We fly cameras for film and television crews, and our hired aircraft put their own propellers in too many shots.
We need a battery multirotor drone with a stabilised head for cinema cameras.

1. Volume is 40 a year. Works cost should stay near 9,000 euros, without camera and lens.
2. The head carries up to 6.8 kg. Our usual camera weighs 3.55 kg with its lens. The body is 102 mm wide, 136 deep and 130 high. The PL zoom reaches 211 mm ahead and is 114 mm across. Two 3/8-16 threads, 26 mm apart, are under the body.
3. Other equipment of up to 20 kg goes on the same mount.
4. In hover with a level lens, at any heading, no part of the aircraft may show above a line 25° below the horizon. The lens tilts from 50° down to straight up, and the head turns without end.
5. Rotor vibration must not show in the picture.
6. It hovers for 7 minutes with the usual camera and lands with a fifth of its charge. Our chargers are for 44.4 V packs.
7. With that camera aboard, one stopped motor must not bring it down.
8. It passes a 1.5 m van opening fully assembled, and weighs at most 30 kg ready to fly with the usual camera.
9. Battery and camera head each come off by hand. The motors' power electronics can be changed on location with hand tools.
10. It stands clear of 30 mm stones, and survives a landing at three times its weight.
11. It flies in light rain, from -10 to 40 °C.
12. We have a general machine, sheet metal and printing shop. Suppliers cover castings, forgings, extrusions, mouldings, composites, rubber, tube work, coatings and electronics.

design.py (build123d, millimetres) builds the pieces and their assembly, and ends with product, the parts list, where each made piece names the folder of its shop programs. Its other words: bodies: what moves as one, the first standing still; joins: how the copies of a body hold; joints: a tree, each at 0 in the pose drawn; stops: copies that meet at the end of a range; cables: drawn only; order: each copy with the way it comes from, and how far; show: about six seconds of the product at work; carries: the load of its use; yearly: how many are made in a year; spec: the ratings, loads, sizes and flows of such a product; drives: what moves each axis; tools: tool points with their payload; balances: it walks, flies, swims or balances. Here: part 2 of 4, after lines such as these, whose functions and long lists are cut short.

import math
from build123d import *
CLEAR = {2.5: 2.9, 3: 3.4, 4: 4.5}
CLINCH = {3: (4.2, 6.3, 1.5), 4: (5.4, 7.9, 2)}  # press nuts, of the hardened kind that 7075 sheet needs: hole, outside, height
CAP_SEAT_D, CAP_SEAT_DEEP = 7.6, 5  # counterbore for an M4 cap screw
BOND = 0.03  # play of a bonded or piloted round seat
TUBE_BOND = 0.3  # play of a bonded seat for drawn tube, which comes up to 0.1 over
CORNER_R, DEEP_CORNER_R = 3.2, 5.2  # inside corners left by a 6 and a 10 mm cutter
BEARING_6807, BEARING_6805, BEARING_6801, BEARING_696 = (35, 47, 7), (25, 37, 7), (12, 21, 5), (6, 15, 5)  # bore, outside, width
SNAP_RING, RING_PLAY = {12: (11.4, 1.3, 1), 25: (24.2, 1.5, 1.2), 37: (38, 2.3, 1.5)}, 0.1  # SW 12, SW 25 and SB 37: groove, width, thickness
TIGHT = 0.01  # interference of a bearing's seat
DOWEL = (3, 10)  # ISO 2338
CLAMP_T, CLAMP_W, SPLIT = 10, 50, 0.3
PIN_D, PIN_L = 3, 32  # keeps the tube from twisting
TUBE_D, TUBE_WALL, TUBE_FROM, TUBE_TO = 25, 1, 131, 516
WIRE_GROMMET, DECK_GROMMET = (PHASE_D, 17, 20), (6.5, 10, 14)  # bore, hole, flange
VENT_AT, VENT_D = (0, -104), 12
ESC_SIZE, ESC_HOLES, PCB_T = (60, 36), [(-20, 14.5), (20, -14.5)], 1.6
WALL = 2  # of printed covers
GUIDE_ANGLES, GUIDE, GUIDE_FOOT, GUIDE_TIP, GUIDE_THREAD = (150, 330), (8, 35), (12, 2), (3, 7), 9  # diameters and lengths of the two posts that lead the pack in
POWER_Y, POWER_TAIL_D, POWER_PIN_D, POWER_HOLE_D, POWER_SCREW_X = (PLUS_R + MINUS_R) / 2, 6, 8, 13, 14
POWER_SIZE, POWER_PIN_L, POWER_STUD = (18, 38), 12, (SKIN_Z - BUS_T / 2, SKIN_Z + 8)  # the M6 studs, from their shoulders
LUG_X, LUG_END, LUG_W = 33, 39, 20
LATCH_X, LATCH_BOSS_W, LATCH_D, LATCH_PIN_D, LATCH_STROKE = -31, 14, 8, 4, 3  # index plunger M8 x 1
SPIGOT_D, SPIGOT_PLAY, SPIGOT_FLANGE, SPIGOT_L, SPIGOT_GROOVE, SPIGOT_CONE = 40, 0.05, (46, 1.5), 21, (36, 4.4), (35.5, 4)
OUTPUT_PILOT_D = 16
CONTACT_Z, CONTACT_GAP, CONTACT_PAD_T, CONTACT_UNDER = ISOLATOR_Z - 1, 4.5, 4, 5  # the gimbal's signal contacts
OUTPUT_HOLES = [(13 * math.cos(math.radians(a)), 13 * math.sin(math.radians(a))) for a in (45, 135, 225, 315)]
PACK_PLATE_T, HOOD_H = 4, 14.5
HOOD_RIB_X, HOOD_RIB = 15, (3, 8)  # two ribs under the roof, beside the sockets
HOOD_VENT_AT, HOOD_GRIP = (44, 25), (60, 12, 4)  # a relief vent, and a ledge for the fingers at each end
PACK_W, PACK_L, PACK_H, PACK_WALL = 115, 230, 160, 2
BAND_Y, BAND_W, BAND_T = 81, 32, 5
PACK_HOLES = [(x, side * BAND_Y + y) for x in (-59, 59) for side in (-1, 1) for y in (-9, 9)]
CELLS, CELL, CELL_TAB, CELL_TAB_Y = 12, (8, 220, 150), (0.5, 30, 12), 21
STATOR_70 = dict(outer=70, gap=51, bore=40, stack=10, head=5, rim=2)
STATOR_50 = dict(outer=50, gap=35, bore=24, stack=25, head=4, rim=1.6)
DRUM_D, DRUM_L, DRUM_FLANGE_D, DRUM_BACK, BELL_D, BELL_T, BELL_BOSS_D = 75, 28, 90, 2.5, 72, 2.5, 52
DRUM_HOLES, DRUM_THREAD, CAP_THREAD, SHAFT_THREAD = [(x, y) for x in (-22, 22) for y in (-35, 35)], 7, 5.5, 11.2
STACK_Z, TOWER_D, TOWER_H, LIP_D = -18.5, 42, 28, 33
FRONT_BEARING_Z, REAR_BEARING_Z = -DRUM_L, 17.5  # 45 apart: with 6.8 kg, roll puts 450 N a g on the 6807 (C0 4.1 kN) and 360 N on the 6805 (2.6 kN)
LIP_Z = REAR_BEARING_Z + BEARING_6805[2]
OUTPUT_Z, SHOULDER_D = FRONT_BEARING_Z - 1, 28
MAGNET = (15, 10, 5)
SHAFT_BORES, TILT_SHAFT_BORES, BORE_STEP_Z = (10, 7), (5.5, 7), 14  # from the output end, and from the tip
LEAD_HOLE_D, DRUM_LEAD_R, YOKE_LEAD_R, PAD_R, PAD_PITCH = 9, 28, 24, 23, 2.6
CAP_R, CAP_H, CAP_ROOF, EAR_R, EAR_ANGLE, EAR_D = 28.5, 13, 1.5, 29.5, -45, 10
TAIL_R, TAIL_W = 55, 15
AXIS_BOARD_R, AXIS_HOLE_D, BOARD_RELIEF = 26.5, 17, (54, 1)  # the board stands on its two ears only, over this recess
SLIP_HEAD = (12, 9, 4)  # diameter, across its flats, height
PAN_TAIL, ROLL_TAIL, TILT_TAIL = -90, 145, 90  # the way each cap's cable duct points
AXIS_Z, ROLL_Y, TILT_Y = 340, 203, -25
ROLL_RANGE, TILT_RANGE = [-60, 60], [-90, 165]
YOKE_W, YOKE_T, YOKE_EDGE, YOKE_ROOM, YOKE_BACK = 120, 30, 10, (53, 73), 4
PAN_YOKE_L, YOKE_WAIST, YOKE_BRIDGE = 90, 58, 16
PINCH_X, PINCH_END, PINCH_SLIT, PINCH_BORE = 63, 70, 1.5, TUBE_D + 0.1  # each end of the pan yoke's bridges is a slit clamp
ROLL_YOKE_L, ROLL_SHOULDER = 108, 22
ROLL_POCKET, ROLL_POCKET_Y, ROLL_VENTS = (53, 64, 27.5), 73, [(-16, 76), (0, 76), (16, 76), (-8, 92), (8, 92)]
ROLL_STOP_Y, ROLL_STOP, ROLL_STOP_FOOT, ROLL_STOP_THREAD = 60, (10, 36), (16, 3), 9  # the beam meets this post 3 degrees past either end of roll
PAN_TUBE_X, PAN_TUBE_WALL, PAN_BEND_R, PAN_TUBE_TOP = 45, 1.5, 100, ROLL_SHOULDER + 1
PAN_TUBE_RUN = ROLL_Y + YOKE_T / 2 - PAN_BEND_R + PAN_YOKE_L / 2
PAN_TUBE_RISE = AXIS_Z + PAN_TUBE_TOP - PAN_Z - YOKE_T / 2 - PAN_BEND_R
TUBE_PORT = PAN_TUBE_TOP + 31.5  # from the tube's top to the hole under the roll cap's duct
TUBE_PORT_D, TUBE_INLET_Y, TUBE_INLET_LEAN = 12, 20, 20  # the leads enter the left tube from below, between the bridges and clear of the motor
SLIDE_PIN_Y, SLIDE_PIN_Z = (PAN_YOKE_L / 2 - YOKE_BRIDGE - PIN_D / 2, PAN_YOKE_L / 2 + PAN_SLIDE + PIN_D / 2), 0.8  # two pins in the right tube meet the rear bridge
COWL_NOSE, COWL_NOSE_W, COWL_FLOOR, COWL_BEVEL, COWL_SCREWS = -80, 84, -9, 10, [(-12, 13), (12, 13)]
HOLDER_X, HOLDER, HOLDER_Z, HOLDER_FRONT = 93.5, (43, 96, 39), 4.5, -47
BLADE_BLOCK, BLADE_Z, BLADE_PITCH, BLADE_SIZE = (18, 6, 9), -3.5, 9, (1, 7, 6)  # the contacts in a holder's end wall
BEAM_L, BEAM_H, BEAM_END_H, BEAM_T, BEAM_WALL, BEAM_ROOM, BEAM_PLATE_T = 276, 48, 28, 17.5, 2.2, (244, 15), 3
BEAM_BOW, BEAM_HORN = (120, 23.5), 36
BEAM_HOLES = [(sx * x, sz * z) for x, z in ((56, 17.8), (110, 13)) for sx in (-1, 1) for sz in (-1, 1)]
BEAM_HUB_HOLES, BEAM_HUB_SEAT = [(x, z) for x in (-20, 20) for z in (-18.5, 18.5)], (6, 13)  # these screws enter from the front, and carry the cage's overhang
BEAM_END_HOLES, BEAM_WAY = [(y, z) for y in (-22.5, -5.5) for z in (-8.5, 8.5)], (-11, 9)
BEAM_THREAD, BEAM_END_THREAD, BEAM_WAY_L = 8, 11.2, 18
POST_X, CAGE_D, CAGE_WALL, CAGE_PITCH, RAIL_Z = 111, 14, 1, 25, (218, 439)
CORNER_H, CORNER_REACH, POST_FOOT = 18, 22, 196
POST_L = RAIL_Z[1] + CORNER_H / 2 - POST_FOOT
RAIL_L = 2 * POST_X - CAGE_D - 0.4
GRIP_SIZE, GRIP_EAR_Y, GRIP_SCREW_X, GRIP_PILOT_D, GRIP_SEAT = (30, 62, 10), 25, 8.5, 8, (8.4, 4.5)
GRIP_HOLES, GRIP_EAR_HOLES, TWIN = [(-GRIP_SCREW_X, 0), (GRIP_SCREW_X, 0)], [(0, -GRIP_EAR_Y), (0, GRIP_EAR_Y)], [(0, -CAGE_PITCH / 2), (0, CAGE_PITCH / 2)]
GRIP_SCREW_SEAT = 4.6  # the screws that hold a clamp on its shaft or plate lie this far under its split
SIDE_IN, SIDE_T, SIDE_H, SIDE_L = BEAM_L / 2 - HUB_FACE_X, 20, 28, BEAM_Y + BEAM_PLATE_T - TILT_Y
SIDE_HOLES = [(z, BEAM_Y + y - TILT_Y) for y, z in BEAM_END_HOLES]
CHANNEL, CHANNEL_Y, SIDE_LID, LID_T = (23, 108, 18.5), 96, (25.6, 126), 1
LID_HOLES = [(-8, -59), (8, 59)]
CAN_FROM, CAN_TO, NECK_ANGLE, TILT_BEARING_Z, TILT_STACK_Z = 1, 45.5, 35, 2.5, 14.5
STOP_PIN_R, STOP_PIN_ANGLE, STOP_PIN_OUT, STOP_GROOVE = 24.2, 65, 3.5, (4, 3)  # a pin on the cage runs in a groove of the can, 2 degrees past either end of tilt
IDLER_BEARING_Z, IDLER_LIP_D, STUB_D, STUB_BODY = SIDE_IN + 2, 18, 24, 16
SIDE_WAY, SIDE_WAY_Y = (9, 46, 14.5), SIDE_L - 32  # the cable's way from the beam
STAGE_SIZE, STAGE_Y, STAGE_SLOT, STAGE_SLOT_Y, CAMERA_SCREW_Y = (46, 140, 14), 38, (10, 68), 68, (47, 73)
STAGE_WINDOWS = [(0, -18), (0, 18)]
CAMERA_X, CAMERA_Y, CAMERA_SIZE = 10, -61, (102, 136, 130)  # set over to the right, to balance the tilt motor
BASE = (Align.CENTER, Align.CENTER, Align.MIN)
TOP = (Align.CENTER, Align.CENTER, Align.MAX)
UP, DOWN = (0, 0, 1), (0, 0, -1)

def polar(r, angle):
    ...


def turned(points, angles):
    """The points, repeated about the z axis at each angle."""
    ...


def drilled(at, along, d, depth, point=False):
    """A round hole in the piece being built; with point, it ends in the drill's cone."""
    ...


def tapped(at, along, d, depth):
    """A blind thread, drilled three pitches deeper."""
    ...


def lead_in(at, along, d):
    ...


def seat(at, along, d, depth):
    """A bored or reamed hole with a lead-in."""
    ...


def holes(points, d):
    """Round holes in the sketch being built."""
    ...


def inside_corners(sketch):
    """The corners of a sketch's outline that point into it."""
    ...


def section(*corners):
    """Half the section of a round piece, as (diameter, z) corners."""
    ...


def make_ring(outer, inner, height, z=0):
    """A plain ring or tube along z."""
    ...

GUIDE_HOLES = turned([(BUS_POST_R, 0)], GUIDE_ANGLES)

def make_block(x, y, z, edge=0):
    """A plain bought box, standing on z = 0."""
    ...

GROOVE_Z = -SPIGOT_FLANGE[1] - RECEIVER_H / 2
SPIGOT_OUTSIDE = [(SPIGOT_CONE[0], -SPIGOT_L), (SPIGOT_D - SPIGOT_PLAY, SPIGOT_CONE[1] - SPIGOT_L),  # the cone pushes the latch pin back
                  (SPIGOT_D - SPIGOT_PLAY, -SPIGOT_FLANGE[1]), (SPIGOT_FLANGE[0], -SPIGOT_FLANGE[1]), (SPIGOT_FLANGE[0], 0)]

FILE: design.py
def make_spigot():
    root, width = SPIGOT_GROOVE
    with BuildPart() as spigot:
        revolve(section(*SPIGOT_OUTSIDE, (OUTPUT_PILOT_D, 0), (OUTPUT_PILOT_D, -SPIGOT_L)), Axis.Z)
        add(make_ring(SPIGOT_D, root, width, GROOVE_Z - width / 2), mode=Mode.SUBTRACT)
        for x, y in OUTPUT_HOLES:
            drilled((x, y, -SPIGOT_L), UP, CLEAR[4], SPIGOT_L)
            drilled((x, y, -SPIGOT_L), UP, CAP_SEAT_D, CAP_SEAT_DEEP)
    return spigot.part


def make_clamp_lever():
    """Shut, past the cam's dead centre; the stud's depth in its thread sets the force."""
    with BuildPart() as lever:
        Cylinder(2, LUG_W, align=TOP)
        Cylinder(5, 2, align=BASE)
        with Locations(Plane((0, 0, 7.5), z_dir=(0, 1, 0))):
            Cylinder(6, 9)
        with BuildSketch(Plane.XZ) as handle:
            Polygon((0, 6), (46, 20), (44, 26), (0, 13), align=None)
            fillet(handle.vertices().sort_by(Axis.X)[-2:], 2.5)
        extrude(amount=2.4, both=True)
    return lever.part


def make_latch_body():
    bore = LATCH_PIN_D + 0.06
    with BuildPart() as body:
        revolve(section((bore, -10), (LATCH_D, -10), (LATCH_D, 0), (10, 0), (10, 16), (bore, 16), (bore, 4 + LATCH_STROKE), (6.1, 4 + LATCH_STROKE), (6.1, 2), (bore, 2)), Axis.Z)
    return body.part


def make_latch_pin():
    """Its knob reaches out past the pack's side."""
    tip = LATCH_X + SPIGOT_GROOVE[0] / 2 + 0.1
    with BuildPart() as pin:
        revolve(section((0, tip), (LATCH_PIN_D - 0.6, tip), (LATCH_PIN_D, tip + 0.3), (LATCH_PIN_D, 2), (6, 2), (6, 4), (LATCH_PIN_D, 4), (LATCH_PIN_D, 16.2),
                        (10, 16.2), (10, 22), (6, 26), (6, 36), (10, 38), (10, 42), (0, 42)), Axis.Z)
    return pin.part


def make_deck_contact():
    """Four sprung pins, drawn as pressed; they meet the rings of the pad in the gimbal's spigot at any angle."""
    with BuildPart() as contact:
        neck, low = DECK_GROMMET[1] - 0.1, -CONTACT_UNDER
        revolve(section((0, low), (neck, low), (neck, 0), (14, 0), (14, 2.5), (0, 2.5)), Axis.Z)
        with Locations(*[polar(1.9 * k, 120 * k) for k in range(4)]):
            Cylinder(0.5, CONTACT_GAP, align=BASE)
    return contact.part


def make_gimbal_contact():
    with BuildPart() as pad:
        Cylinder(OUTPUT_PILOT_D / 2 - BOND, CONTACT_PAD_T, align=BASE)
    return pad.part


# ================================================================ flight pack
def pack_plan(inset=0):
    with BuildSketch() as plan:
        RectangleRounded(PACK_W - 2 * inset, PACK_L - 2 * inset, 4 - inset)
        if not inset:
            with Locations((0, -BAND_Y), (0, BAND_Y)):
                RectangleRounded(PACK_W + 2 * BAND_T, BAND_W, 2)
    return plan.sketch


def make_pack_case():
    """Its rim lies on z = 0; two bands run round it as bumpers and screw bosses."""
    with BuildPart() as case:
        extrude(pack_plan(), PACK_H, dir=DOWN)
        with BuildSketch(Plane.XY.offset(-PACK_H)):
            with Locations((0, -BAND_Y), (0, BAND_Y)):
                RectangleRounded(PACK_W + 2 * BAND_T, BAND_W, 2)
        extrude(amount=-BAND_T + 0.2, taper=20)
        extrude(pack_plan(PACK_WALL), PACK_H - PACK_WALL, dir=DOWN, mode=Mode.SUBTRACT)
        with Locations((-PACK_W / 2, 0, -PACK_H / 2), (PACK_W / 2, 0, -PACK_H / 2)):
            Box(1, 2 * BAND_Y - BAND_W - 4, PACK_H - 40, mode=Mode.SUBTRACT)  # sunk label panels
        for x, y in PACK_HOLES:
            drilled((x, y, 0), DOWN, 2.8, 16)
    return case.part


def make_pack_hood():
    """The pack plate's screws hold it on the case. A bead of silicone seals it, which a blade parts when the cells are to be looked at."""
    with BuildPart() as hood:
        extrude(pack_plan(), HOOD_H, dir=UP)
        extrude(pack_plan(PACK_WALL), HOOD_H - WALL, dir=UP, mode=Mode.SUBTRACT)
        with BuildSketch():
            with Locations((0, -POWER_Y), (0, POWER_Y)):
                RectangleRounded(POWER_SIZE[0] + 0.4, POWER_SIZE[1] + 0.4, 6.2)
            with Locations(*PACK_HOLES):
                Circle(1.9)
        extrude(amount=HOOD_H, mode=Mode.SUBTRACT)
        with Locations((0, 0, HOOD_H)):
            Cylinder(18, 2 * WALL, align=TOP)
        with Locations((-HOOD_RIB_X, 0, HOOD_H), (HOOD_RIB_X, 0, HOOD_H)):
            Box(HOOD_RIB[0], PACK_L - PACK_WALL, HOOD_RIB[1], align=TOP)
        for x, y in OUTPUT_HOLES:
            drilled((x, y, HOOD_H), DOWN, 6, WALL)  # clears the tips of the spigot's screws
        drilled((*HOOD_VENT_AT, HOOD_H), DOWN, VENT_D + 0.2, WALL)
        wide, reach, thick = HOOD_GRIP
        with PolarLocations(0, 2):
            with Locations((0, PACK_L / 2 + reach, HOOD_H)):
                Box(wide, reach + 1, thick, align=(Align.CENTER, Align.MAX, Align.MAX))
                Box(wide, 3, thick + 3, align=(Align.CENTER, Align.MAX, Align.MAX))
    return hood.part


def make_pack_plate():
    """Two wings take the guide posts; the pack fits either way round."""
    with BuildPart() as plate:
        with BuildSketch() as plan:
            Rectangle(64, 2 * BAND_Y)
            with Locations((0, -BAND_Y), (0, BAND_Y)):
                RectangleRounded(PACK_W + 2 * BAND_T + 3, BAND_W, 4)
            with Locations(*[(x / 2, y) for x, y in GUIDE_HOLES]):
                SlotCenterToCenter(abs(GUIDE_HOLES[0][0]), 20)
            fillet(inside_corners(plan), 6)
            with Locations((0, -POWER_Y), (0, POWER_Y)):
                RectangleRounded(POWER_SIZE[0] + 1, POWER_SIZE[1] + 1, 6.5, mode=Mode.SUBTRACT)
            holes(GUIDE_HOLES, GUIDE[0] + 0.4)
            holes(PACK_HOLES, 3.8)
            holes(OUTPUT_HOLES, 4)
        extrude(amount=PACK_PLATE_T)
    return plate.part


CELL_X = [(k - (CELLS - 1) / 2) * CELL[0] for k in range(CELLS)]


def make_cell():
    with BuildPart() as cell:
        Box(*CELL, align=BASE)
        with Locations((0, -CELL_TAB_Y, CELL[2]), (0, CELL_TAB_Y, CELL[2])):
            Box(*CELL_TAB, align=BASE)
    return cell.part


def make_pack_monitor():
    """The cells' tabs rise through its slots, and are soldered from above to the copper links between them. Two bars lead from the end cells to both sockets."""
    with BuildPart() as board:
        Box(PACK_W - 2 * PACK_WALL - 2, 180, PCB_T, align=BASE)
        with Locations(*[(x + CELL[0] / 2, -CELL_TAB_Y if k % 2 else CELL_TAB_Y, PCB_T) for k, x in enumerate(CELL_X[:-1])]):
            Box(CELL[0], CELL_TAB[1], 2, align=BASE)
        with Locations((CELL_X[0] - 5, 0, PCB_T), (CELL_X[-1] + 5, 0, PCB_T)):
            Box(9, 2 * POWER_Y + 14, 4, align=BASE)
        with Locations((0, 0, PCB_T)):
            with GridLocations(CELL_X[-1] + POWER_SIZE[0] / 2 + 1, 2 * POWER_Y, 2, 2):
                Box(CELL_X[-1] - POWER_SIZE[0] / 2 + 0.6, 14, 4, align=BASE)
            with GridLocations(60, 2 * POWER_Y, 2, 2):
                Box(14, 18, 4.5, align=BASE)  # a fuse and a shunt for each socket
            Box(12, 8, 1.4, align=BASE)
        with Locations(*[(x, y) for x in CELL_X for y in (-CELL_TAB_Y, CELL_TAB_Y)]):
            Box(CELL_TAB[0] + 0.1, CELL_TAB[1] + 0.4, 20, mode=Mode.SUBTRACT)
    return board.part


# ================================================================ gimbal drives
def make_stator_stack(outer, gap, stack, **_):
    with BuildPart() as iron:
        with BuildSketch():
            Circle(outer / 2)
            Circle(gap / 2, mode=Mode.SUBTRACT)
            with PolarLocations(gap / 2, 18):
                Rectangle(2.4, 1.2, mode=Mode.SUBTRACT)
        extrude(amount=stack)
    return iron.part


def make_stator_windings(outer, gap, stack, head, rim, **_):
    with BuildPart() as coils:
        with BuildSketch(Plane.XY.offset(-head), Plane.XY.offset(stack)):
            Circle(outer / 2 - rim)
            Circle(gap / 2 + 1.3, mode=Mode.SUBTRACT)
        extrude(amount=head)
        with Locations((0, 0, -head), (0, 0, stack + head)):
            with PolarLocations((outer + gap) / 4, 18):
                Box((outer - gap) / 2, 0.8, head, mode=Mode.SUBTRACT)
    return coils.part


def make_magnet_rotor(gap, bore, stack, **_):
    with BuildPart() as rotor:
        with BuildSketch(Plane.XY.offset(-2)):
            Circle(gap / 2 - 0.6)
            Circle(bore / 2, mode=Mode.SUBTRACT)
            with PolarLocations(gap / 2 - 0.6, 20):
                Rectangle(4, 0.5, mode=Mode.SUBTRACT)
        extrude(amount=stack + 4)
    return rotor.part


def ring_groove(d):
    """Diameter and width of the groove for a snap ring."""
    return SNAP_RING[d][0], SNAP_RING[d][2] + RING_PLAY


STATOR_SEAT_Z = STACK_Z + STATOR_70["stack"]
HOUSING_OUTSIDE = [(DRUM_D, -DRUM_L), (DRUM_D, -DRUM_BACK), (DRUM_FLANGE_D - 1, -DRUM_BACK), (DRUM_FLANGE_D - 1, 0), (TOWER_D - BOND, 0), (TOWER_D - BOND, TOWER_H - 0.5), (TOWER_D - 1, TOWER_H)]
HOUSING_INSIDE = [(BELL_D + BOND + 0.6, -DRUM_L), (BELL_D + BOND, 0.3 - DRUM_L), (BELL_D + BOND, BELL_T - DRUM_L), (STATOR_70["outer"] + 0.05, BELL_T - DRUM_L), (STATOR_70["outer"] + 0.05, STATOR_SEAT_Z),
                  (STATOR_70["outer"] - 2, STATOR_SEAT_Z), (STATOR_70["outer"] - 2, -DRUM_BACK), (BEARING_6805[1] + 1.3, -DRUM_BACK), (BEARING_6805[1] + 0.3, 0.5 - DRUM_BACK),
                  (BEARING_6805[1] + 0.3, REAR_BEARING_Z - 4), (BEARING_6805[1] - TIGHT, REAR_BEARING_Z - 3), (BEARING_6805[1] - TIGHT, LIP_Z), (LIP_D, LIP_Z), (LIP_D, TOWER_H)]
DRUM_LEADS = [polar(DRUM_LEAD_R, a) for a in (PAN_TAIL, ROLL_TAIL)]


def make_drive_housing():
    with BuildPart() as housing:
        revolve(section(*HOUSING_OUTSIDE, *HOUSING_INSIDE[::-1]), Axis.Z)
        drilled((0, 0, REAR_BEARING_Z), DOWN, *ring_groove(BEARING_6805[1]))
        for x, y in DRUM_HOLES:
            drilled((x, y, 0), DOWN, CLEAR[3], DRUM_BACK)
        for x, y in DRUM_LEADS:
            drilled((x, y, 0), DOWN, LEAD_HOLE_D, DRUM_BACK)
    return housing.part


BELL_OUTSIDE = [(BELL_BOSS_D, BEARING_6807[2]), (BELL_BOSS_D, BELL_T), (BELL_D, BELL_T), (BELL_D, 0)]
BELL_INSIDE = [(BEARING_6807[1] + 1, BEARING_6807[2]), (BEARING_6807[1] + BOND, BEARING_6807[2] - 0.5), (BEARING_6807[1] + BOND, 0)]


def make_drive_lid():
    """The end bell. The front bearing is bonded into it under a 60 N weight, which preloads the pair."""
    with BuildPart() as bell:
        revolve(section(*BELL_OUTSIDE, *BELL_INSIDE[::-1]), Axis.Z)
    return bell.part


def shaft_tip(z):
    """The step and the nose for the encoder's magnet, which stands on z."""
    return [(MAGNET[0] - 1, z), (MAGNET[1] - 0.05, z), (MAGNET[1] - 0.05, z + MAGNET[2])]


ROTOR_SEAT_Z, FRONT_SHOULDER_Z = STATOR_SEAT_Z + 2, FRONT_BEARING_Z + BEARING_6807[2]
SHAFT_OUTSIDE = [(OUTPUT_PILOT_D - 1, OUTPUT_Z - 2.5), (OUTPUT_PILOT_D - BOND, OUTPUT_Z - 2), (OUTPUT_PILOT_D - BOND, OUTPUT_Z), (BEARING_6807[0] - 1, OUTPUT_Z),
                 (BEARING_6807[0] + TIGHT, OUTPUT_Z + 0.5), (BEARING_6807[0] + TIGHT, FRONT_SHOULDER_Z), (STATOR_70["bore"] - 2, FRONT_SHOULDER_Z), (STATOR_70["bore"] - BOND, FRONT_SHOULDER_Z + 1),
                 (STATOR_70["bore"] - BOND, ROTOR_SEAT_Z), (43, ROTOR_SEAT_Z), (43, ROTOR_SEAT_Z + 2), (SHOULDER_D, ROTOR_SEAT_Z + 2), (SHOULDER_D, REAR_BEARING_Z), (BEARING_6805[0] + TIGHT, REAR_BEARING_Z),
                 (BEARING_6805[0] + TIGHT, TOWER_H), (BEARING_6805[0] - 1, TOWER_H + 0.5), (MAGNET[0] - 1, TOWER_H + 0.5), *shaft_tip(YOKE_T)]


def make_drive_shaft():
    wide, tip = SHAFT_BORES
    start, end = SHAFT_OUTSIDE[0][1], SHAFT_OUTSIDE[-1][1]
    with BuildPart() as shaft:
        revolve(section(*SHAFT_OUTSIDE, (tip, end), (tip, BORE_STEP_Z), (wide, BORE_STEP_Z), (wide, start)), Axis.Z)
        add(make_ring(SHOULDER_D, *ring_groove(BEARING_6805[0]), LIP_Z), mode=Mode.SUBTRACT)
        for x, y in OUTPUT_HOLES:
            tapped((x, y, OUTPUT_Z), UP, 4, SHAFT_THREAD)
    return shaft.part


TILT_ROTOR_Z, TILT_RING_Z = TILT_STACK_Z - 2, TILT_BEARING_Z + BEARING_6805[2]
GRIP_PILOT = [(GRIP_PILOT_D - 0.6, -2), (GRIP_PILOT_D - BOND, -1.7), (GRIP_PILOT_D - BOND, 0)]
TILT_SHAFT_OUTSIDE = [*GRIP_PILOT, (SHOULDER_D - 0.5, 0), (SHOULDER_D - 0.5, TILT_BEARING_Z), (BEARING_6805[0] + TIGHT, TILT_BEARING_Z), (BEARING_6805[0] + TIGHT, TILT_ROTOR_Z - 0.5),
                      (STATOR_50["bore"] - BOND, TILT_ROTOR_Z), (STATOR_50["bore"] - BOND, CAN_TO - 4), (STATOR_50["bore"] - 1, CAN_TO - 3.5), (MAGNET[0] - 1, CAN_TO - 3.5), *shaft_tip(CAN_TO)]
STUB_RING_Z = IDLER_BEARING_Z + BEARING_6801[2]
STUB_OUTSIDE = [*GRIP_PILOT, (STUB_D, 0), (STUB_D, STUB_BODY - 0.5), (STUB_D - 1, STUB_BODY), (14.5, STUB_BODY), (14.5, IDLER_BEARING_Z), (BEARING_6801[0] + TIGHT, IDLER_BEARING_Z),
                (BEARING_6801[0] + TIGHT, STUB_RING_Z + 2.5), (BEARING_6801[0] - 1, STUB_RING_Z + 3)]


def make_tilt_shaft():
    land, tip = TILT_SHAFT_BORES
    with BuildPart() as shaft:
        revolve(section(*TILT_SHAFT_OUTSIDE, (tip, CAN_TO + MAGNET[2]), (tip, BORE_STEP_Z), (land, BORE_STEP_Z), (land, GRIP_PILOT[0][1])), Axis.Z)
        add(make_ring(SHOULDER_D, *ring_groove(BEARING_6805[0]), TILT_RING_Z), mode=Mode.SUBTRACT)
        for x in (-GRIP_SCREW_X, GRIP_SCREW_X):
            tapped((x, 0, 0), UP, 4, SHAFT_THREAD)
    return shaft.part


def make_idler_stub():
    with BuildPart() as stub:
        revolve(section(*STUB_OUTSIDE, (0, STUB_OUTSIDE[-1][1]), (0, GRIP_PILOT[0][1])), Axis.Z)
        add(make_ring(STUB_D, *ring_groove(BEARING_6801[0]), STUB_RING_Z), mode=Mode.SUBTRACT)
        for x in (-GRIP_SCREW_X, GRIP_SCREW_X):
            tapped((x, 0, 0), UP, 4, SHAFT_THREAD)
    return stub.part


def make_slip_ring_body():
    """The capsule hangs in the shaft. Two ribs in the cap hold the flats of its head, so the cap lifts off it."""
    roof, (head, flats, high) = YOKE_T + CAP_H - CAP_ROOF - 0.2, SLIP_HEAD
    with BuildPart() as body:
        revolve(section((0, roof), (0, BORE_STEP_Z + 13), (4.06, BORE_STEP_Z + 13), (4.06, BORE_STEP_Z + 8), (6.5, BORE_STEP_Z + 8), (6.5, roof - high), (head, roof - high), (head, roof)), Axis.Z)
        Box(head, flats, roof, align=BASE, mode=Mode.INTERSECT)
    return body.part


def make_slip_ring_rotor():
    d = SHAFT_BORES[1] - 0.04
    with BuildPart() as rotor:
        revolve(section((0, BORE_STEP_Z), (d, BORE_STEP_Z), (d, BORE_STEP_Z + 7.9), (4, BORE_STEP_Z + 7.9), (4, BORE_STEP_Z + 12.9), (0, BORE_STEP_Z + 12.9)), Axis.Z)
    return rotor.part


EARS = [polar(EAR_R, EAR_ANGLE), polar(EAR_R, EAR_ANGLE + 180)]


def eared(radius, ear_d, blend=1, turn=0):
    """A disc with two screw ears, blended in: the plan of the axis board, of its cap and of the tilt motor's can."""
    far, near = radius + blend, ear_d / 2 + blend
    aside = math.degrees(math.acos((far ** 2 + EAR_R ** 2 - near ** 2) / (2 * far * EAR_R)))
    blends = turned([polar(far, -aside), polar(far, aside)], [EAR_ANGLE + turn, EAR_ANGLE + turn + 180])
    ears = turned(EARS, [turn])
    with BuildSketch() as plan:
        Polygon((0, 0), blends[0], ears[0], blends[1], align=None)
        Polygon((0, 0), blends[2], ears[1], blends[3], align=None)
        holes(blends, 2 * blend)
        Circle(radius)
        with Locations(*ears):
            Circle(ear_d / 2)
    return plan.sketch


def make_axis_board():
    with BuildPart() as board:
        with BuildSketch():
            add(eared(AXIS_BOARD_R, EAR_D - 3))
            holes([(0, 0)], AXIS_HOLE_D)
            holes(EARS, 2.7)
        extrude(amount=PCB_T)
    return board.part


def make_axis_cap():
    """Covers an axis board and clamps it by its ears; the duct along +x leads the cable away."""
    with BuildPart() as cap:
        Cylinder(CAP_R, CAP_H, align=BASE)
        chamfer(cap.edges().sort_by(Axis.Z)[-1], 2)
        with BuildSketch():
            with Locations((TAIL_R / 2, 0)):
                SlotCenterToCenter(TAIL_R, TAIL_W)
        extrude(amount=CAP_H - 2)
        extrude(eared(CAP_R, EAR_D), 5.6, dir=UP)
        extrude(eared(AXIS_BOARD_R + 0.3, EAR_D - 2.4), PCB_T, dir=UP, mode=Mode.SUBTRACT)
        revolve(section((0, 0), (2 * AXIS_BOARD_R - 0.4, 0), (2 * AXIS_BOARD_R - 0.4, CAP_H - 3), (2 * AXIS_BOARD_R - 3.4, CAP_H - CAP_ROOF), (0, CAP_H - CAP_ROOF)), Axis.Z, mode=Mode.SUBTRACT)
        with BuildSketch():
            with Locations((TAIL_R / 2, 0)):
                SlotCenterToCenter(TAIL_R, TAIL_W - 3)
        extrude(amount=CAP_H - 2 - CAP_ROOF, mode=Mode.SUBTRACT)
        with Locations((0, 0, CAP_H - CAP_ROOF)):
            with GridLocations(0, SLIP_HEAD[1] + 1.7, 1, 2):
                Box(SLIP_HEAD[0], 1.5, SLIP_HEAD[2] - 1, align=TOP)
        for x, y in EARS:
            with Locations((x, y, PCB_T)):
                Cylinder(EAR_D / 2, CAP_H - PCB_T - 2, align=BASE)
            drilled((x, y, 0), UP, CLEAR[2.5], CAP_H)
            drilled((x, y, 5.6), UP, 5.4, CAP_H)
    return cap.part


# ================================================================ pan link
def yoke_features(tail):
    """What both yokes have: the room round the drive's tower, its pilot, the recess under the board, and the threads for housing and cap."""
    extrude(yoke_room(), YOKE_T - YOKE_BACK, dir=UP, mode=Mode.SUBTRACT)
    seat((0, 0, YOKE_T - YOKE_BACK), UP, TOWER_D, YOKE_BACK)
    drilled((0, 0, YOKE_T), DOWN, *BOARD_RELIEF)
    drilled((*polar(YOKE_LEAD_R, tail), YOKE_T), DOWN, LEAD_HOLE_D, YOKE_BACK)
    for x, y in DRUM_HOLES:
        tapped((x, y, 0), UP, 3, DRUM_THREAD)
    for x, y in turned(EARS, [tail]):
        tapped((x, y, YOKE_T), DOWN, 2.5, CAP_THREAD)


def yoke_room():
    with BuildSketch() as room:
        Circle(YOKE_ROOM[1] / 2)
        Rectangle(YOKE_ROOM[0], 2 * YOKE_ROOM[1], mode=Mode.INTERSECT)
        fillet(room.vertices(), 6.5)
    return room.sketch


def yoke_section():
    with BuildSketch(Plane.XZ) as across:
        with Locations((0, YOKE_T / 2)):
            RectangleRounded(YOKE_W, YOKE_T, YOKE_EDGE)
    return across.sketch


PINCH_HOLES = [(sx * PINCH_X, sy * (PAN_YOKE_L - YOKE_BRIDGE) / 2) for sx in (-1, 1) for sy in (-1, 1)]


def make_pan_yoke():
    with BuildPart() as yoke:
        with BuildSketch() as plan:
            Rectangle(YOKE_WAIST, PAN_YOKE_L)
            with GridLocations(0, PAN_YOKE_L - YOKE_BRIDGE, 1, 2):
                SlotOverall(2 * PINCH_END, YOKE_BRIDGE)
            fillet(inside_corners(plan), DEEP_CORNER_R)
        extrude(amount=YOKE_T)
        yoke_features(PAN_TAIL)
        for x in (-PAN_TUBE_X, PAN_TUBE_X):
            seat((x, PAN_YOKE_L / 2, YOKE_T / 2), (0, -1, 0), PINCH_BORE, PAN_YOKE_L)
        with Locations((-PINCH_END, 0, YOKE_T / 2), (PINCH_END, 0, YOKE_T / 2)):
            Box(2 * (PINCH_END - PAN_TUBE_X), PAN_YOKE_L, PINCH_SLIT, mode=Mode.SUBTRACT)
        for x, y in PINCH_HOLES:
            drilled((x, y, YOKE_T / 2), UP, CLEAR[4], YOKE_T)
            drilled((x, y, YOKE_T / 2), DOWN, 4, YOKE_T)
        for x, z in COWL_SCREWS:
            drilled((x, -PAN_YOKE_L / 2, z), (0, 1, 0), 4, YOKE_BRIDGE)
    return yoke.part

def make_roll_yoke():
    with BuildPart() as yoke:
        with BuildSketch() as plan:
            Circle(DRUM_FLANGE_D / 2)
            with Locations((0, YOKE_BRIDGE - ROLL_SHOULDER)):
                Rectangle(YOKE_W, YOKE_W, align=(Align.CENTER, Align.MIN), mode=Mode.SUBTRACT)
            with Locations((0, -ROLL_SHOULDER)):
                Rectangle(YOKE_WAIST, ROLL_YOKE_L + ROLL_SHOULDER, align=(Align.CENTER, Align.MIN))
            with Locations((0, -ROLL_SHOULDER), (0, ROLL_YOKE_L - YOKE_BRIDGE)):
                Rectangle(YOKE_W, YOKE_BRIDGE, align=(Align.CENTER, Align.MIN))
            with Locations((-YOKE_W / 2, -ROLL_SHOULDER), (YOKE_W / 2, -ROLL_SHOULDER)):
                Rectangle(YOKE_W - YOKE_WAIST, YOKE_W, align=(Align.CENTER, Align.MAX), mode=Mode.SUBTRACT)
            fillet(inside_corners(plan), DEEP_CORNER_R)
        extrude(amount=YOKE_T)
        extrude(yoke_section(), 2 * ROLL_YOKE_L, both=True, mode=Mode.INTERSECT)
        yoke_features(ROLL_TAIL)
        with BuildSketch(Plane.XY.offset(YOKE_T)):
            with Locations((0, ROLL_POCKET_Y)):
                RectangleRounded(*ROLL_POCKET[:2], 6.5)
        extrude(amount=-ROLL_POCKET[2], mode=Mode.SUBTRACT)
        for x, y in ROLL_VENTS:
            drilled((x, y, 0), UP, LEAD_HOLE_D, YOKE_T)
        drilled((0, ROLL_STOP_Y, 0), UP, CLEAR[4], YOKE_T)
        for x in (-PAN_TUBE_X, PAN_TUBE_X):
            seat((x, ROLL_YOKE_L, YOKE_T / 2), (0, -1, 0), TUBE_D + TUBE_BOND, ROLL_YOKE_L + ROLL_SHOULDER + 3)
    return yoke.part


ROLL_STOP_OUTSIDE = [(ROLL_STOP_FOOT[0], 0), ROLL_STOP_FOOT, (ROLL_STOP[0], ROLL_STOP_FOOT[1] + 3), (ROLL_STOP[0], ROLL_STOP[1] - 1), (ROLL_STOP[0] - 2, ROLL_STOP[1])]


def make_roll_stop():
    with BuildPart() as post:
        revolve(section((0, 0), *ROLL_STOP_OUTSIDE, (0, ROLL_STOP[1])), Axis.Z)
        tapped((0, 0, 0), UP, 4, ROLL_STOP_THREAD)
    return post.part


INLET_WAY = Vector(DOWN).rotate(Axis.Y, TUBE_INLET_LEAN)
TUBE_PORTS = [(Vector(0, PAN_YOKE_L / 2 + TUBE_INLET_Y, 0), INLET_WAY), (Vector(0, PAN_TUBE_RUN + PAN_BEND_R, PAN_BEND_R + PAN_TUBE_RISE - TUBE_PORT), Vector(0, 1, 0))]  # on the tube's axis, and the way out


def make_pan_tube():
    with BuildPart() as tube:
        with BuildLine() as path:
            corner = PAN_TUBE_RUN + PAN_BEND_R
            FilletPolyline((0, 0, 0), (0, corner, 0), (0, corner, PAN_BEND_R + PAN_TUBE_RISE), radius=PAN_BEND_R)
        with BuildSketch(Plane.XZ):
            Circle(TUBE_D / 2)
            Circle(TUBE_D / 2 - PAN_TUBE_WALL, mode=Mode.SUBTRACT)
        sweep(path=path.line)
        for at, out in TUBE_PORTS:
            drilled(at, out, TUBE_PORT_D, TUBE_D)
        for y in SLIDE_PIN_Y:
            drilled((0, PAN_YOKE_L / 2 + y, TUBE_D), DOWN, PIN_D, 2 * TUBE_D)
    return tube.part


GIMBAL_PACK = (HOLDER[0] - 2 * WALL - 0.4, HOLDER[1] - 9, HOLDER[2] - 2 * WALL - 0.4)
HOLDER_BACK, BARB_Y, BARB_H, GRIP_NOTCH_R = HOLDER_FRONT + HOLDER[1], -10, 1, 10
HOLDER_END = HOLDER_BACK - GIMBAL_PACK[1]
CONTROLLER, CONTROLLER_Y, BUTTON_D = (56, 13, 12), -71, 7


def pack_section(play=0):
    """Its upper corners are cut off, so that a pack goes in one way up only."""
    with BuildSketch() as across:
        Rectangle(GIMBAL_PACK[0] + play, GIMBAL_PACK[2] + play)
        fillet(across.vertices().group_by(Axis.Y)[0], 3)
        chamfer(across.vertices().group_by(Axis.Y)[-1], 5)
    return across.sketch


def cowl_nose(inset):
    """The nose from outside, or its room. Its upper edge is bevelled, to give the lens more way."""
    face, wing = -PAN_YOKE_L / 2, HOLDER_X - HOLDER[0] / 2 + 10
    half = [(COWL_NOSE_W / 2 - inset / 2, COWL_NOSE + inset), (wing - inset, face - 9 + inset / 2), (wing - inset, face - inset)]
    with BuildPart() as nose:
        with BuildSketch(Plane.XY.offset(COWL_FLOOR + inset)) as plan:
            Polygon(*half, *[(-x, y) for x, y in half[::-1]], align=None)
            fillet(plan.vertices().group_by(Axis.Y)[0], 14 - inset)
        extrude(amount=YOKE_T - COWL_FLOOR - 2 * inset)
        with BuildSketch(Plane.YZ):
            with Locations((COWL_NOSE, YOKE_T)):
                RegularPolygon(COWL_BEVEL + 1.5 * inset, 4)
        extrude(amount=wing, both=True, mode=Mode.SUBTRACT)
    return nose.part


def make_pan_cowl():
    """The nose that holds the gimbal's controller, with a tunnel for each sliding tube and a battery holder on each side."""
    face, side, floor = -PAN_YOKE_L / 2, HOLDER_X - HOLDER[0] / 2, COWL_FLOOR + WALL
    with BuildPart() as room:
        add(cowl_nose(WALL))
        with Locations((0, face, floor)):
            Box(YOKE_WAIST, 2 * WALL + 1, YOKE_T - WALL - floor, align=BASE)
            Box(2 * PAN_TUBE_X + 18, 2 * WALL + 1, -floor, align=BASE)  # the leads leave under the yoke
        for x in (-PAN_TUBE_X, PAN_TUBE_X):
            drilled((x, face + 2 * WALL, YOKE_T / 2), (0, -1, 0), TUBE_D + 4, -COWL_NOSE)
        for x, z in COWL_SCREWS:
            drilled((x, face + 2 * WALL, z), (0, -1, 0), 11, -COWL_NOSE)  # leaves a boss, and a rib that ties it to the roof
            with Locations((x, face, z)):
                Box(4, -COWL_NOSE, YOKE_T, align=BASE, mode=Mode.SUBTRACT)
    with BuildPart() as cowl:
        with BuildSketch(Plane.YZ.offset(side), Plane.YZ.offset(-side - HOLDER[0])) as holder:
            with Locations((HOLDER_FRONT, HOLDER_Z)):
                Rectangle(*HOLDER[1:], align=(Align.MIN, Align.CENTER))
            chamfer(holder.vertices().group_by(Axis.X)[0].sort_by(Axis.Y)[-1], 8)
        extrude(amount=HOLDER[0])
        chamfer([e for e in cowl.edges() if abs(abs(e.center().X) - side - HOLDER[0]) < 0.01 and e.center().Y < HOLDER_BACK - 1], 2)
        add(cowl_nose(0))
        add(room.part, mode=Mode.SUBTRACT)
        for s in (-1, 1):
            x = s * HOLDER_X
            with BuildSketch(Plane.XZ.offset(-HOLDER_BACK)):
                with Locations((x, HOLDER_Z)):
                    add(pack_section(0.4))
            extrude(amount=GIMBAL_PACK[1], mode=Mode.SUBTRACT)
            with Locations((x, HOLDER_BACK + BARB_Y, HOLDER_Z - HOLDER[2] / 2)):
                Box(12.6, 4.8, 3 * WALL, mode=Mode.SUBTRACT)  # the pack's catch snaps in here
            drilled((s * (side - 1), HOLDER_BACK, HOLDER_Z), (s, 0, 0), 2 * GRIP_NOTCH_R, HOLDER[0] + 2)  # finger and thumb reach behind the pack's flange
            with Locations((x, HOLDER_END, BLADE_Z)):
                Box(BLADE_BLOCK[0] + 0.2, BLADE_BLOCK[1], BLADE_BLOCK[2] + 0.2, align=(Align.CENTER, Align.MAX, Align.CENTER), mode=Mode.SUBTRACT)
            with Locations((s * (side + 8), HOLDER_END - 4.5, BLADE_Z)):
                Box(12, 5, 6.4, mode=Mode.SUBTRACT)  # the way of its two leads into the nose
            with Locations((s * (side + 5), face - 1, BLADE_Z)):
                Box(6, 6, 6.4, mode=Mode.SUBTRACT)
            with Locations(*[(x + s * k, HOLDER_FRONT, HOLDER_Z - 4) for k in (7, 14)]):
                Box(2.5, 1.6, HOLDER[2] - 14, mode=Mode.SUBTRACT)  # two grooves in the front
            drilled((s * PAN_TUBE_X, face, YOKE_T / 2), (0, -1, 0), TUBE_D + 1, -COWL_NOSE)
        for x, z in COWL_SCREWS:
            drilled((x, face, z), (0, -1, 0), CLEAR[4], 4)
            drilled((x, face - 4, z), (0, -1, 0), 8, -COWL_NOSE)
        drilled((*polar(TAIL_R, PAN_TAIL), YOKE_T), DOWN, LEAD_HOLE_D, WALL)
        drilled((0, COWL_NOSE, floor + CONTROLLER[2] / 2), (0, 1, 0), BUTTON_D + 0.6, WALL)
    return cowl.part


def make_holder_contacts():
    """Two blades stand out of its face, which lies on y = 0."""
    with BuildPart() as block:
        Box(*BLADE_BLOCK, align=(Align.CENTER, Align.MAX, Align.CENTER))
        with GridLocations(BLADE_PITCH, 0, 2, 1):
            Box(*BLADE_SIZE, align=(Align.CENTER, Align.MIN, Align.CENTER))
    return block.part


def make_gimbal_controller():
    with BuildPart() as controller:
        add(make_block(*CONTROLLER, 1))
        with Locations(Plane((0, -CONTROLLER[1] / 2, CONTROLLER[2] / 2), z_dir=(0, -1, 0))):
            Cylinder(BUTTON_D / 2, 3.5, align=BASE)  # its switch
    return controller.part


def make_gimbal_pack():
    """Its grip end lies on y = 0. The catch is on a sprung tongue, which ends in a tab that a finger presses up."""
    low = -GIMBAL_PACK[2] / 2
    with BuildPart() as pack:
        with BuildSketch(Plane.XZ):
            add(pack_section())
        extrude(amount=GIMBAL_PACK[1])
        with BuildSketch(Plane.XZ):
            RectangleRounded(HOLDER[0], HOLDER[2], 3)
        extrude(amount=-4)
        with Locations((0, -40, low + 4.5)):
            Box(14, 50, 10, align=(Align.CENTER, Align.MIN, Align.MAX), mode=Mode.SUBTRACT)
        with BuildSketch(Plane.YZ):
            Polygon((-40, low), (BARB_Y - 2, low), (BARB_Y + 2, low - BARB_H), (BARB_Y + 2, low), (1, low), (1, low - 4), (11, low - 4), (11, low + 1.6), (-40, low + 1.6), align=None)
        extrude(amount=6, both=True)
        with Locations((0, -GIMBAL_PACK[1], BLADE_Z - HOLDER_Z)):
            with GridLocations(BLADE_PITCH, 0, 2, 1):
                Box(BLADE_SIZE[0] + 0.05, 2 * BLADE_SIZE[1] + 2, BLADE_SIZE[2] + 1, mode=Mode.SUBTRACT)  # its sunk contacts
    return pack.part


# ================================================================ roll link
def beam_outline():
    with BuildSketch() as outline:
        with BuildLine():
            for s in (-1, 1):
                ThreePointArc((-BEAM_L / 2, s * BEAM_END_H / 2), (0, s * BEAM_H / 2), (BEAM_L / 2, s * BEAM_END_H / 2))
                Line((s * BEAM_L / 2, -BEAM_END_H / 2), (s * BEAM_L / 2, BEAM_END_H / 2))
        make_face()
    return outline.sketch


def beam_plan():
    """Flat behind, bowed in front, and swept forward into each side arm."""
    x, y = BEAM_BOW
    with BuildSketch() as plan:
        with BuildLine():
            bow = ThreePointArc((-x, -y), (0, -BEAM_T), (x, -y))
            TangentArc((x, -y), (BEAM_L / 2 - 2, -BEAM_HORN), tangent=bow % 1)
            TangentArc((-x, -y), (2 - BEAM_L / 2, -BEAM_HORN), tangent=-(bow % 0))
            Polyline((BEAM_L / 2 - 2, -BEAM_HORN), (BEAM_L / 2, -BEAM_HORN), (BEAM_L / 2, 0), (-BEAM_L / 2, 0), (-BEAM_L / 2, -BEAM_HORN), (2 - BEAM_L / 2, -BEAM_HORN))
        make_face()
    return plan.sketch


def make_roll_beam():
    with BuildPart() as beam:
        with BuildSketch(Plane.XZ):
            add(beam_outline())
        extrude(amount=BEAM_HORN)
        extrude(beam_plan(), BEAM_H, both=True, mode=Mode.INTERSECT)
        with BuildSketch(Plane.XZ) as room:
            add(beam_outline())
            offset(amount=-BEAM_WALL, kind=Kind.INTERSECTION)
            Rectangle(BEAM_ROOM[0], BEAM_H, mode=Mode.INTERSECT)
            fillet(room.vertices(), CORNER_R)
            for bosses, width in ((BEAM_HOLES, 7), (BEAM_HUB_HOLES, 9)):
                with Locations(*[(x, z + math.copysign(4, z)) for x, z in bosses]):
                    SlotCenterToCenter(8, width, rotation=90, mode=Mode.SUBTRACT)
                fillet([v for v in room.vertices() if any(abs(abs(v.X - x) - width / 2) < 0.01 and abs(v.Y) > abs(z) + 0.5 for x, z in bosses)], 1.6)
        extrude(amount=BEAM_ROOM[1], mode=Mode.SUBTRACT)
        for x, z in BEAM_HOLES:
            tapped((x, 0, z), (0, -1, 0), 3, BEAM_THREAD)
        for x, z in BEAM_HUB_HOLES:
            drilled((x, 0, z), (0, -1, 0), CLEAR[3], BEAM_HORN)
            drilled((x, -BEAM_HUB_SEAT[1], z), (0, -1, 0), BEAM_HUB_SEAT[0], BEAM_HORN)
        for s in (-1, 1):
            for y, z in BEAM_END_HOLES:
                tapped((s * BEAM_L / 2, y, z), (-s, 0, 0), 4, BEAM_END_THREAD)
        drilled((-BEAM_L / 2, BEAM_WAY[0], 0), (1, 0, 0), BEAM_WAY[1], BEAM_WAY_L)
    return beam.part


def make_beam_plate():
    with BuildPart() as plate:
        with BuildSketch():
            add(beam_outline())
            holes([(0, 0)], OUTPUT_PILOT_D)
            holes(OUTPUT_HOLES, CLEAR[4])
            holes(BEAM_HOLES, CLEAR[3])
            holes(BEAM_HUB_HOLES, 3)
        extrude(amount=BEAM_PLATE_T)
    return plate.part


def side_arm_features():
    """What both side arms have: the channel with the seat of its lid, and four screws into the beam."""
    extrude(rounded_at(CHANNEL_Y, *CHANNEL[:2], DEEP_CORNER_R), CHANNEL[2], dir=UP, mode=Mode.SUBTRACT)
    extrude(rounded_at(CHANNEL_Y, SIDE_LID[0] + 0.2, SIDE_LID[1] + 0.2, DEEP_CORNER_R), LID_T, dir=UP, mode=Mode.SUBTRACT)
    for x, y in LID_HOLES:
        tapped((x, CHANNEL_Y + y, SIDE_IN + LID_T), UP, 2.5, CAP_THREAD)
    for x, y in SIDE_HOLES:
        drilled((x, y, SIDE_IN), UP, CLEAR[4], SIDE_T)
        drilled((x, y, SIDE_IN + SIDE_T), DOWN, CAP_SEAT_D, CAP_SEAT_DEEP)


def rounded_at(y, width, length, radius):
    with BuildSketch(Plane.XY.offset(SIDE_IN)) as shape:
        with Locations((0, y)):
            RectangleRounded(width, length, radius)
    return shape.sketch


TILT_BORES = [(STATOR_50["outer"] + 0.05, TILT_STACK_Z), (STATOR_50["outer"] - 2, TILT_RING_Z), (BEARING_6805[1] + BOND, TILT_BEARING_Z), (LIP_D, CAN_FROM)]  # diameter, floor


def can_plan(stem=None):
    """The tilt motor's can with its two screw ears, and what runs from it along y."""
    with BuildSketch() as plan:
        add(eared(CAP_R, EAR_D, CORNER_R, TILT_TAIL))
        if stem == "bar":
            Rectangle(SIDE_H, SIDE_L, align=(Align.CENTER, Align.MIN))
            ear = Vector(turned(EARS, [TILT_TAIL])[0]) + Vector(polar(EAR_D / 2, NECK_ANGLE))
            root = Vector(polar(CAP_R, 180 - NECK_ANGLE))
            reach = lambda p: p.Y + (abs(p.X) - SIDE_H / 2) / math.tan(math.radians(NECK_ANGLE))
            Polygon((0, 0), (ear.X, ear.Y), (SIDE_H / 2, reach(ear)), (-SIDE_H / 2, reach(root)), (root.X, root.Y), align=None)
        if stem == "duct":
            with Locations((0, TAIL_R / 2)):
                SlotCenterToCenter(TAIL_R, TAIL_W, rotation=90)
        if stem:
            fillet(inside_corners(plan), 10 if stem == "bar" else CORNER_R)
    return plan.sketch


def make_tilt_arm():
    """The left side arm; its can is the tilt motor's housing."""
    with BuildPart() as arm:
        for stem, low, high in ((None, CAN_FROM, SIDE_IN), ("bar", SIDE_IN, SIDE_IN + SIDE_T), ("duct", SIDE_IN + SIDE_T, CAN_TO)):
            extrude(Pos(0, 0, low) * can_plan(stem), high - low, dir=UP)
        for d, z in TILT_BORES:
            drilled((0, 0, z), UP, d, CAN_TO)
        drilled((0, 0, CAN_TO), DOWN, *BOARD_RELIEF)
        lead_in((0, 0, CAN_TO - BOARD_RELIEF[1]), DOWN, TILT_BORES[0][0])
        lead_in((0, 0, TILT_RING_Z), DOWN, TILT_BORES[2][0])
        with BuildSketch(Plane.XY.offset(CAN_FROM)):
            with BuildLine(mode=Mode.PRIVATE):
                run = CenterArc((0, 0), STOP_PIN_R, STOP_PIN_ANGLE + TILT_RANGE[0] - 1, TILT_RANGE[1] - TILT_RANGE[0] + 2)
            SlotArc(run, STOP_GROOVE[0])
        extrude(amount=STOP_GROOVE[1], dir=UP, mode=Mode.SUBTRACT)
        side_arm_features()
        extrude(rounded_at(SIDE_WAY_Y, *SIDE_WAY[:2], 3), SIDE_WAY[2], dir=UP, mode=Mode.SUBTRACT)
        drilled((0, TAIL_R, CAN_TO), DOWN, LEAD_HOLE_D, CAN_TO - SIDE_IN)
        for x, y in turned(EARS, [TILT_TAIL]):
            tapped((x, y, CAN_TO), DOWN, 2.5, CAP_THREAD)
    return arm.part


def make_idler_arm():
    with BuildPart() as arm:
        with BuildSketch(Plane.XY.offset(SIDE_IN)):
            Circle(SIDE_H / 2)
            Rectangle(SIDE_H, SIDE_L, align=(Align.CENTER, Align.MIN))
        extrude(amount=SIDE_T)
        seat((0, 0, SIDE_IN + SIDE_T), DOWN, BEARING_6801[1] + BOND, SIDE_IN + SIDE_T - IDLER_BEARING_Z)
        drilled((0, 0, SIDE_IN), UP, IDLER_LIP_D, SIDE_T)
        side_arm_features()
    return arm.part


def make_arm_lid():
    with BuildPart() as lid:
        with BuildSketch():
            RectangleRounded(*SIDE_LID, DEEP_CORNER_R)
            holes(LID_HOLES, CLEAR[2.5])
        extrude(amount=LID_T)
    return lid.part


def make_hole_plug():
    with BuildPart() as plug:
        revolve(section((0, 1.5), (21, 1.5), (24, 0.6), (24, 0), (BEARING_6801[1], 0), (BEARING_6801[1], -6), (18, -6), (18, 0), (0, 0)), Axis.Z)
    return plug.part


# ================================================================ tilt link: the cage
POST_PIN_Z = AXIS_Z + GRIP_SIZE[0] / 2 + PIN_D / 2 - POST_FOOT


def make_cage_post():
    with BuildPart() as post:
        add(make_ring(CAGE_D, CAGE_D - 2 * CAGE_WALL, POST_L))
        drilled((CAGE_D, 0, POST_PIN_Z), (-1, 0, 0), PIN_D, 2 * CAGE_D)
    return post.part


def make_cage_rail():
    return make_ring(CAGE_D, CAGE_D - 2 * CAGE_WALL, RAIL_L)


def make_cage_corner():
    """Joins two posts, which pass through, to two rails, which enter from -x."""
    lobe = CAGE_D + 4
    with BuildPart() as corner:
        with BuildSketch():
            with Locations((0, -CAGE_PITCH / 2), (0, CAGE_PITCH / 2)):
                Circle(lobe / 2)
            Rectangle(CORNER_REACH, CAGE_PITCH + lobe, align=(Align.MAX, Align.CENTER))
            with Locations((lobe / 4, 0)):
                Rectangle(lobe / 2, CAGE_PITCH)
            with Locations((lobe / 2, 0)):
                SlotCenterToCenter(8, CAGE_PITCH - lobe, mode=Mode.SUBTRACT)
            with Locations((-CORNER_REACH, 0)):
                SlotCenterToCenter(2 * CORNER_REACH - lobe - 4, CAGE_PITCH - lobe, mode=Mode.SUBTRACT)
        extrude(amount=CORNER_H / 2, both=True)
        for y in (-CAGE_PITCH / 2, CAGE_PITCH / 2):
            seat((0, y, CORNER_H / 2), DOWN, CAGE_D + TUBE_BOND, CORNER_H)
            seat((-CORNER_REACH, y, 0), (1, 0, 0), CAGE_D + TUBE_BOND, CORNER_REACH)
    return corner.part


def clamp_half():
    """Half a clamp for two cage tubes, which run along x."""
    with BuildPart() as half:
        with BuildSketch(Plane.XY.offset(SPLIT)):
            RectangleRounded(*GRIP_SIZE[:2], 5)
            holes([(0, 0)], GRIP_PILOT_D)
        extrude(amount=GRIP_SIZE[2] - SPLIT)
        for _, y in TWIN:
            drilled((-GRIP_SIZE[0], y, 0), (1, 0, 0), CAGE_D, 2 * GRIP_SIZE[0])
    return half.part


def make_cage_clamp():
    """The half that is screwed to a shaft or to the camera plate. It stays tight while the cap is loosened."""
    with BuildPart() as clamp:
        add(clamp_half())
        for x, y in GRIP_HOLES:
            drilled((x, y, 0), UP, CLEAR[4], GRIP_SIZE[2])
            drilled((x, y, 0), UP, CAP_SEAT_D, GRIP_SCREW_SEAT)
        for x, y in GRIP_EAR_HOLES:
            drilled((x, y, 0), UP, 4, GRIP_SIZE[2])
        drilled((*polar(STOP_PIN_R, STOP_PIN_ANGLE), 0), UP, DOWEL[0] - TIGHT, GRIP_SIZE[2])
    return clamp.part


def make_clamp_cap():
    """Both its screws are worked from its own side, which is open."""
    with BuildPart() as cap:
        add(clamp_half())
        for x, y in GRIP_EAR_HOLES:
            drilled((x, y, 0), UP, CLEAR[4], GRIP_SIZE[2])
            drilled((x, y, GRIP_SIZE[2]), DOWN, *GRIP_SEAT)
    return cap.part


def make_camera_plate():
    """The camera slides along its slot until the cage balances."""
    with BuildPart() as plate:
        with BuildSketch():
            with Locations((0, STAGE_Y)):
                RectangleRounded(*STAGE_SIZE[:2], 6)
            with Locations((0, STAGE_SLOT_Y)):
                SlotOverall(STAGE_SLOT[1], STAGE_SLOT[0], rotation=90, mode=Mode.SUBTRACT)  # for 3/8-16 camera screws
            with Locations(*STAGE_WINDOWS):
                RectangleRounded(34, 20, DEEP_CORNER_R, mode=Mode.SUBTRACT)
            holes(GRIP_HOLES, 4)
        extrude(amount=STAGE_SIZE[2])
    return plate.part


# ================================================================ camera and lens, bought; the origin is the middle of the lens mount
CAMERA_BOTTOM, CAMERA_TOP = -CAMERA_SIZE[2] / 2, CAMERA_SIZE[2] / 2
CAMERA_THREADS = [(0, TILT_Y + y - CAMERA_Y) for y in CAMERA_SCREW_Y]
CAMERA_THREAD_D = 9.525  # 3/8-16 UNC
PL_THROAT, PL_FLANGE = (54, 12), (62, 2)  # the lens's tail, and its flange behind the PL mount's lock ring


def make_camera_body():
    wide, deep, tall = CAMERA_SIZE
    with BuildPart() as camera:
        Box(wide, deep, tall, align=(Align.CENTER, Align.MIN, Align.CENTER))
        chamfer(camera.edges().filter_by(Axis.Y), 7)
        with Locations((0, 75, CAMERA_TOP)):
            with GridLocations(44, 0, 2, 1):
                Box(2, 90, 3, mode=Mode.SUBTRACT)  # seams of the top plate
        with Locations((-wide / 2, 34, -6), (wide / 2, 34, -6)):
            Box(8, 12, 64)  # lock levers of the side modules
        with Locations((-wide / 2, 88, 0), (wide / 2, 88, 0)):
            Box(6, 56, 100)
        with Locations(*[(s * (wide / 2 + 3), y, -22) for s in (-1, 1) for y in range(68, 110, 8)]):
            Box(3, 4, 40, mode=Mode.SUBTRACT)  # air inlets
        with Locations((-36, 18, CAMERA_TOP), (36, 18, CAMERA_TOP)):
            Box(8, 30, 4)  # two bars on the top plate
        with Locations(Plane((38, deep, -8), z_dir=(0, 1, 0))):
            Cylinder(8, 28, align=BASE)  # the round plug at the back
        with Locations(Plane((wide / 2, 16, -48), z_dir=(1, 0, 0))):
            Cylinder(6, 2, align=BASE)  # record button
        with Locations(*[(0, deep, 10 * k) for k in range(-4, 5)]):
            Box(wide - 46, 6, 4, mode=Mode.SUBTRACT)  # fan outlet
        with Locations(*[Plane((x, 0, z), z_dir=(0, -1, 0)) for x in (-38, 38) for z in (-48, 48)]):
            Cylinder(4.5, 3, align=BASE)
        drilled((0, 0, 0), (0, 1, 0), *PL_THROAT)
        drilled((0, PL_THROAT[1], 0), (0, 1, 0), *PL_FLANGE)
        for x, y in CAMERA_THREADS:
            drilled((x, y, CAMERA_BOTTOM), UP, CAMERA_THREAD_D, 9)
    return camera.part


def make_lens_mount():
    """A PL mount on its square plate."""
    with BuildPart() as mount:
        with BuildSketch():
            RectangleRounded(68, 72, 10)
            Circle(PL_THROAT[0] / 2, mode=Mode.SUBTRACT)
        extrude(amount=5)
    return mount.part


def make_lens_barrel():
    with BuildPart() as barrel:
        revolve(section((0, -PL_THROAT[1]), (PL_THROAT[0], -PL_THROAT[1]), (PL_THROAT[0], 5), (68, 5), (68, 20), (64, 20), (64, 54), (79, 54), (79, 64), (70, 64), (70, 74), (79, 74), (79, 84), (77, 86), (77, 112), (80, 114), (80, 132),
                        (77, 134), (80, 150), (94, 160), (94, 176), (106, 194), (114, 197), (114, 211), (98, 211), (98, 204), (92, 204), (70, 150), (50, 100), (0, 100)), Axis.Z)
        with Locations((0, 0, -PL_THROAT[1])):
            Cylinder(PL_FLANGE[0] / 2, PL_FLANGE[1], align=TOP)
        with Locations((0, 0, 79)):
            with PolarLocations(40, 36):
                Box(2.4, 2.4, 8, mode=Mode.SUBTRACT)  # teeth for the follow focus
        with Locations((0, 0, 123)):
            with PolarLocations(40, 24):
                Box(1.6, 3, 14, mode=Mode.SUBTRACT)  # grip of the zoom ring
    return barrel.part


def make_lens_rings():
    """Iris ring and focus ring."""
    with BuildPart() as rings:
        revolve(section((64, 20), (72, 20), (74, 22), (74, 52), (72, 54), (64, 54)), Axis.Z)
        add(make_ring(82, 70, 10, 64))
    return rings.part


def make_lens_glass():
    with BuildPart() as glass:
        with BuildSketch(Plane.XZ):
            with BuildLine():
                Polyline((0, 211), (0, 204), (49, 204), (49, 206))
                RadiusArc((49, 206), (0, 211), -242.6)
            make_face()
        revolve(axis=Axis.Z)
    return glass.part


# ================================================================ standard parts
def make_screw(d, length, head_d, head_h, key, button=False):
    with BuildPart() as screw:
        Cylinder(d / 2, length, align=TOP)
        Cylinder(head_d / 2, head_h, align=BASE)
        chamfer(screw.edges().sort_by(Axis.Z)[-1], head_h * (0.6 if button else 0.1))
        with BuildSketch(Plane.XY.offset(head_h)):
            RegularPolygon(key / 2, 6, major_radius=False)
        extrude(amount=-0.55 * head_h, mode=Mode.SUBTRACT)
    return screw.part


def make_cap_screw(d, length):
    """ISO 4762"""
    return make_screw(d, length, *{2.5: (4.5, 2.5, 2), 3: (5.5, 3, 2.5), 4: (7, 4, 3)}[d])


def make_button_screw(d, length):
    """ISO 7380"""
    return make_screw(d, length, *{2.5: (4.7, 1.4, 1.5), 3: (5.7, 1.65, 2), 4: (7.6, 2.2, 2.5)}[d], button=True)


def make_tapping_screw(d, length):
    with BuildPart() as screw:
        revolve(section((0, -length), (0.2 * d, -length), (d, 0.8 * d - length), (d, 0), (1.89 * d, 0), (1.89 * d, 0.48 * d), (1.25 * d, 0.83 * d), (0, 0.83 * d)), Axis.Z)
    return screw.part


def make_thumb_screw(head, collar, height):
    """M4 x 12, high form."""
    with BuildPart() as screw:
        revolve(section((0, -12), (4, -12), (4, 0), (8, 0), (8, collar), (head, collar), (head, height - head / 16), (head - head / 8, height), (0, height)), Axis.Z)
        with Locations((0, 0, collar)):
            with PolarLocations(head / 2, 12):
                Cylinder(head / 20, height, align=BASE, mode=Mode.SUBTRACT)
    return screw.part


def make_press_nut(d):
    hole, outer, height = CLINCH[d]
    with BuildPart() as nut:
        revolve(section((d, -0.9), (hole, -0.9), (hole, 0), (outer, 0), (outer, height), (d, height)), Axis.Z)
    return nut.part


def ball_track(bore, outer, width, play=0):
    with BuildPart() as track:
        with Locations((0, 0, width / 2)):
            Torus((bore + outer) / 4, 0.15 * (outer - bore) + play)
    return track.part


def make_inner_ring(bore, outer, width):
    with BuildPart() as ring:
        add(make_ring(bore + 0.32 * (outer - bore), bore, width))
        chamfer(ring.edges().filter_by(GeomType.CIRCLE).sort_by(SortBy.RADIUS)[:2], 0.3)
        add(ball_track(bore, outer, width, 0.03), mode=Mode.SUBTRACT)
    return ring.part


def make_outer_ring(bore, outer, width):
    """With its balls and seals."""
    with BuildPart() as ring:
        add(make_ring(outer, bore + 0.32 * (outer - bore) + 0.1, width))
        chamfer(ring.edges().filter_by(GeomType.CIRCLE).sort_by(SortBy.RADIUS)[-2:], 0.3)
        add(ball_track(bore, outer, width))
    return ring.part
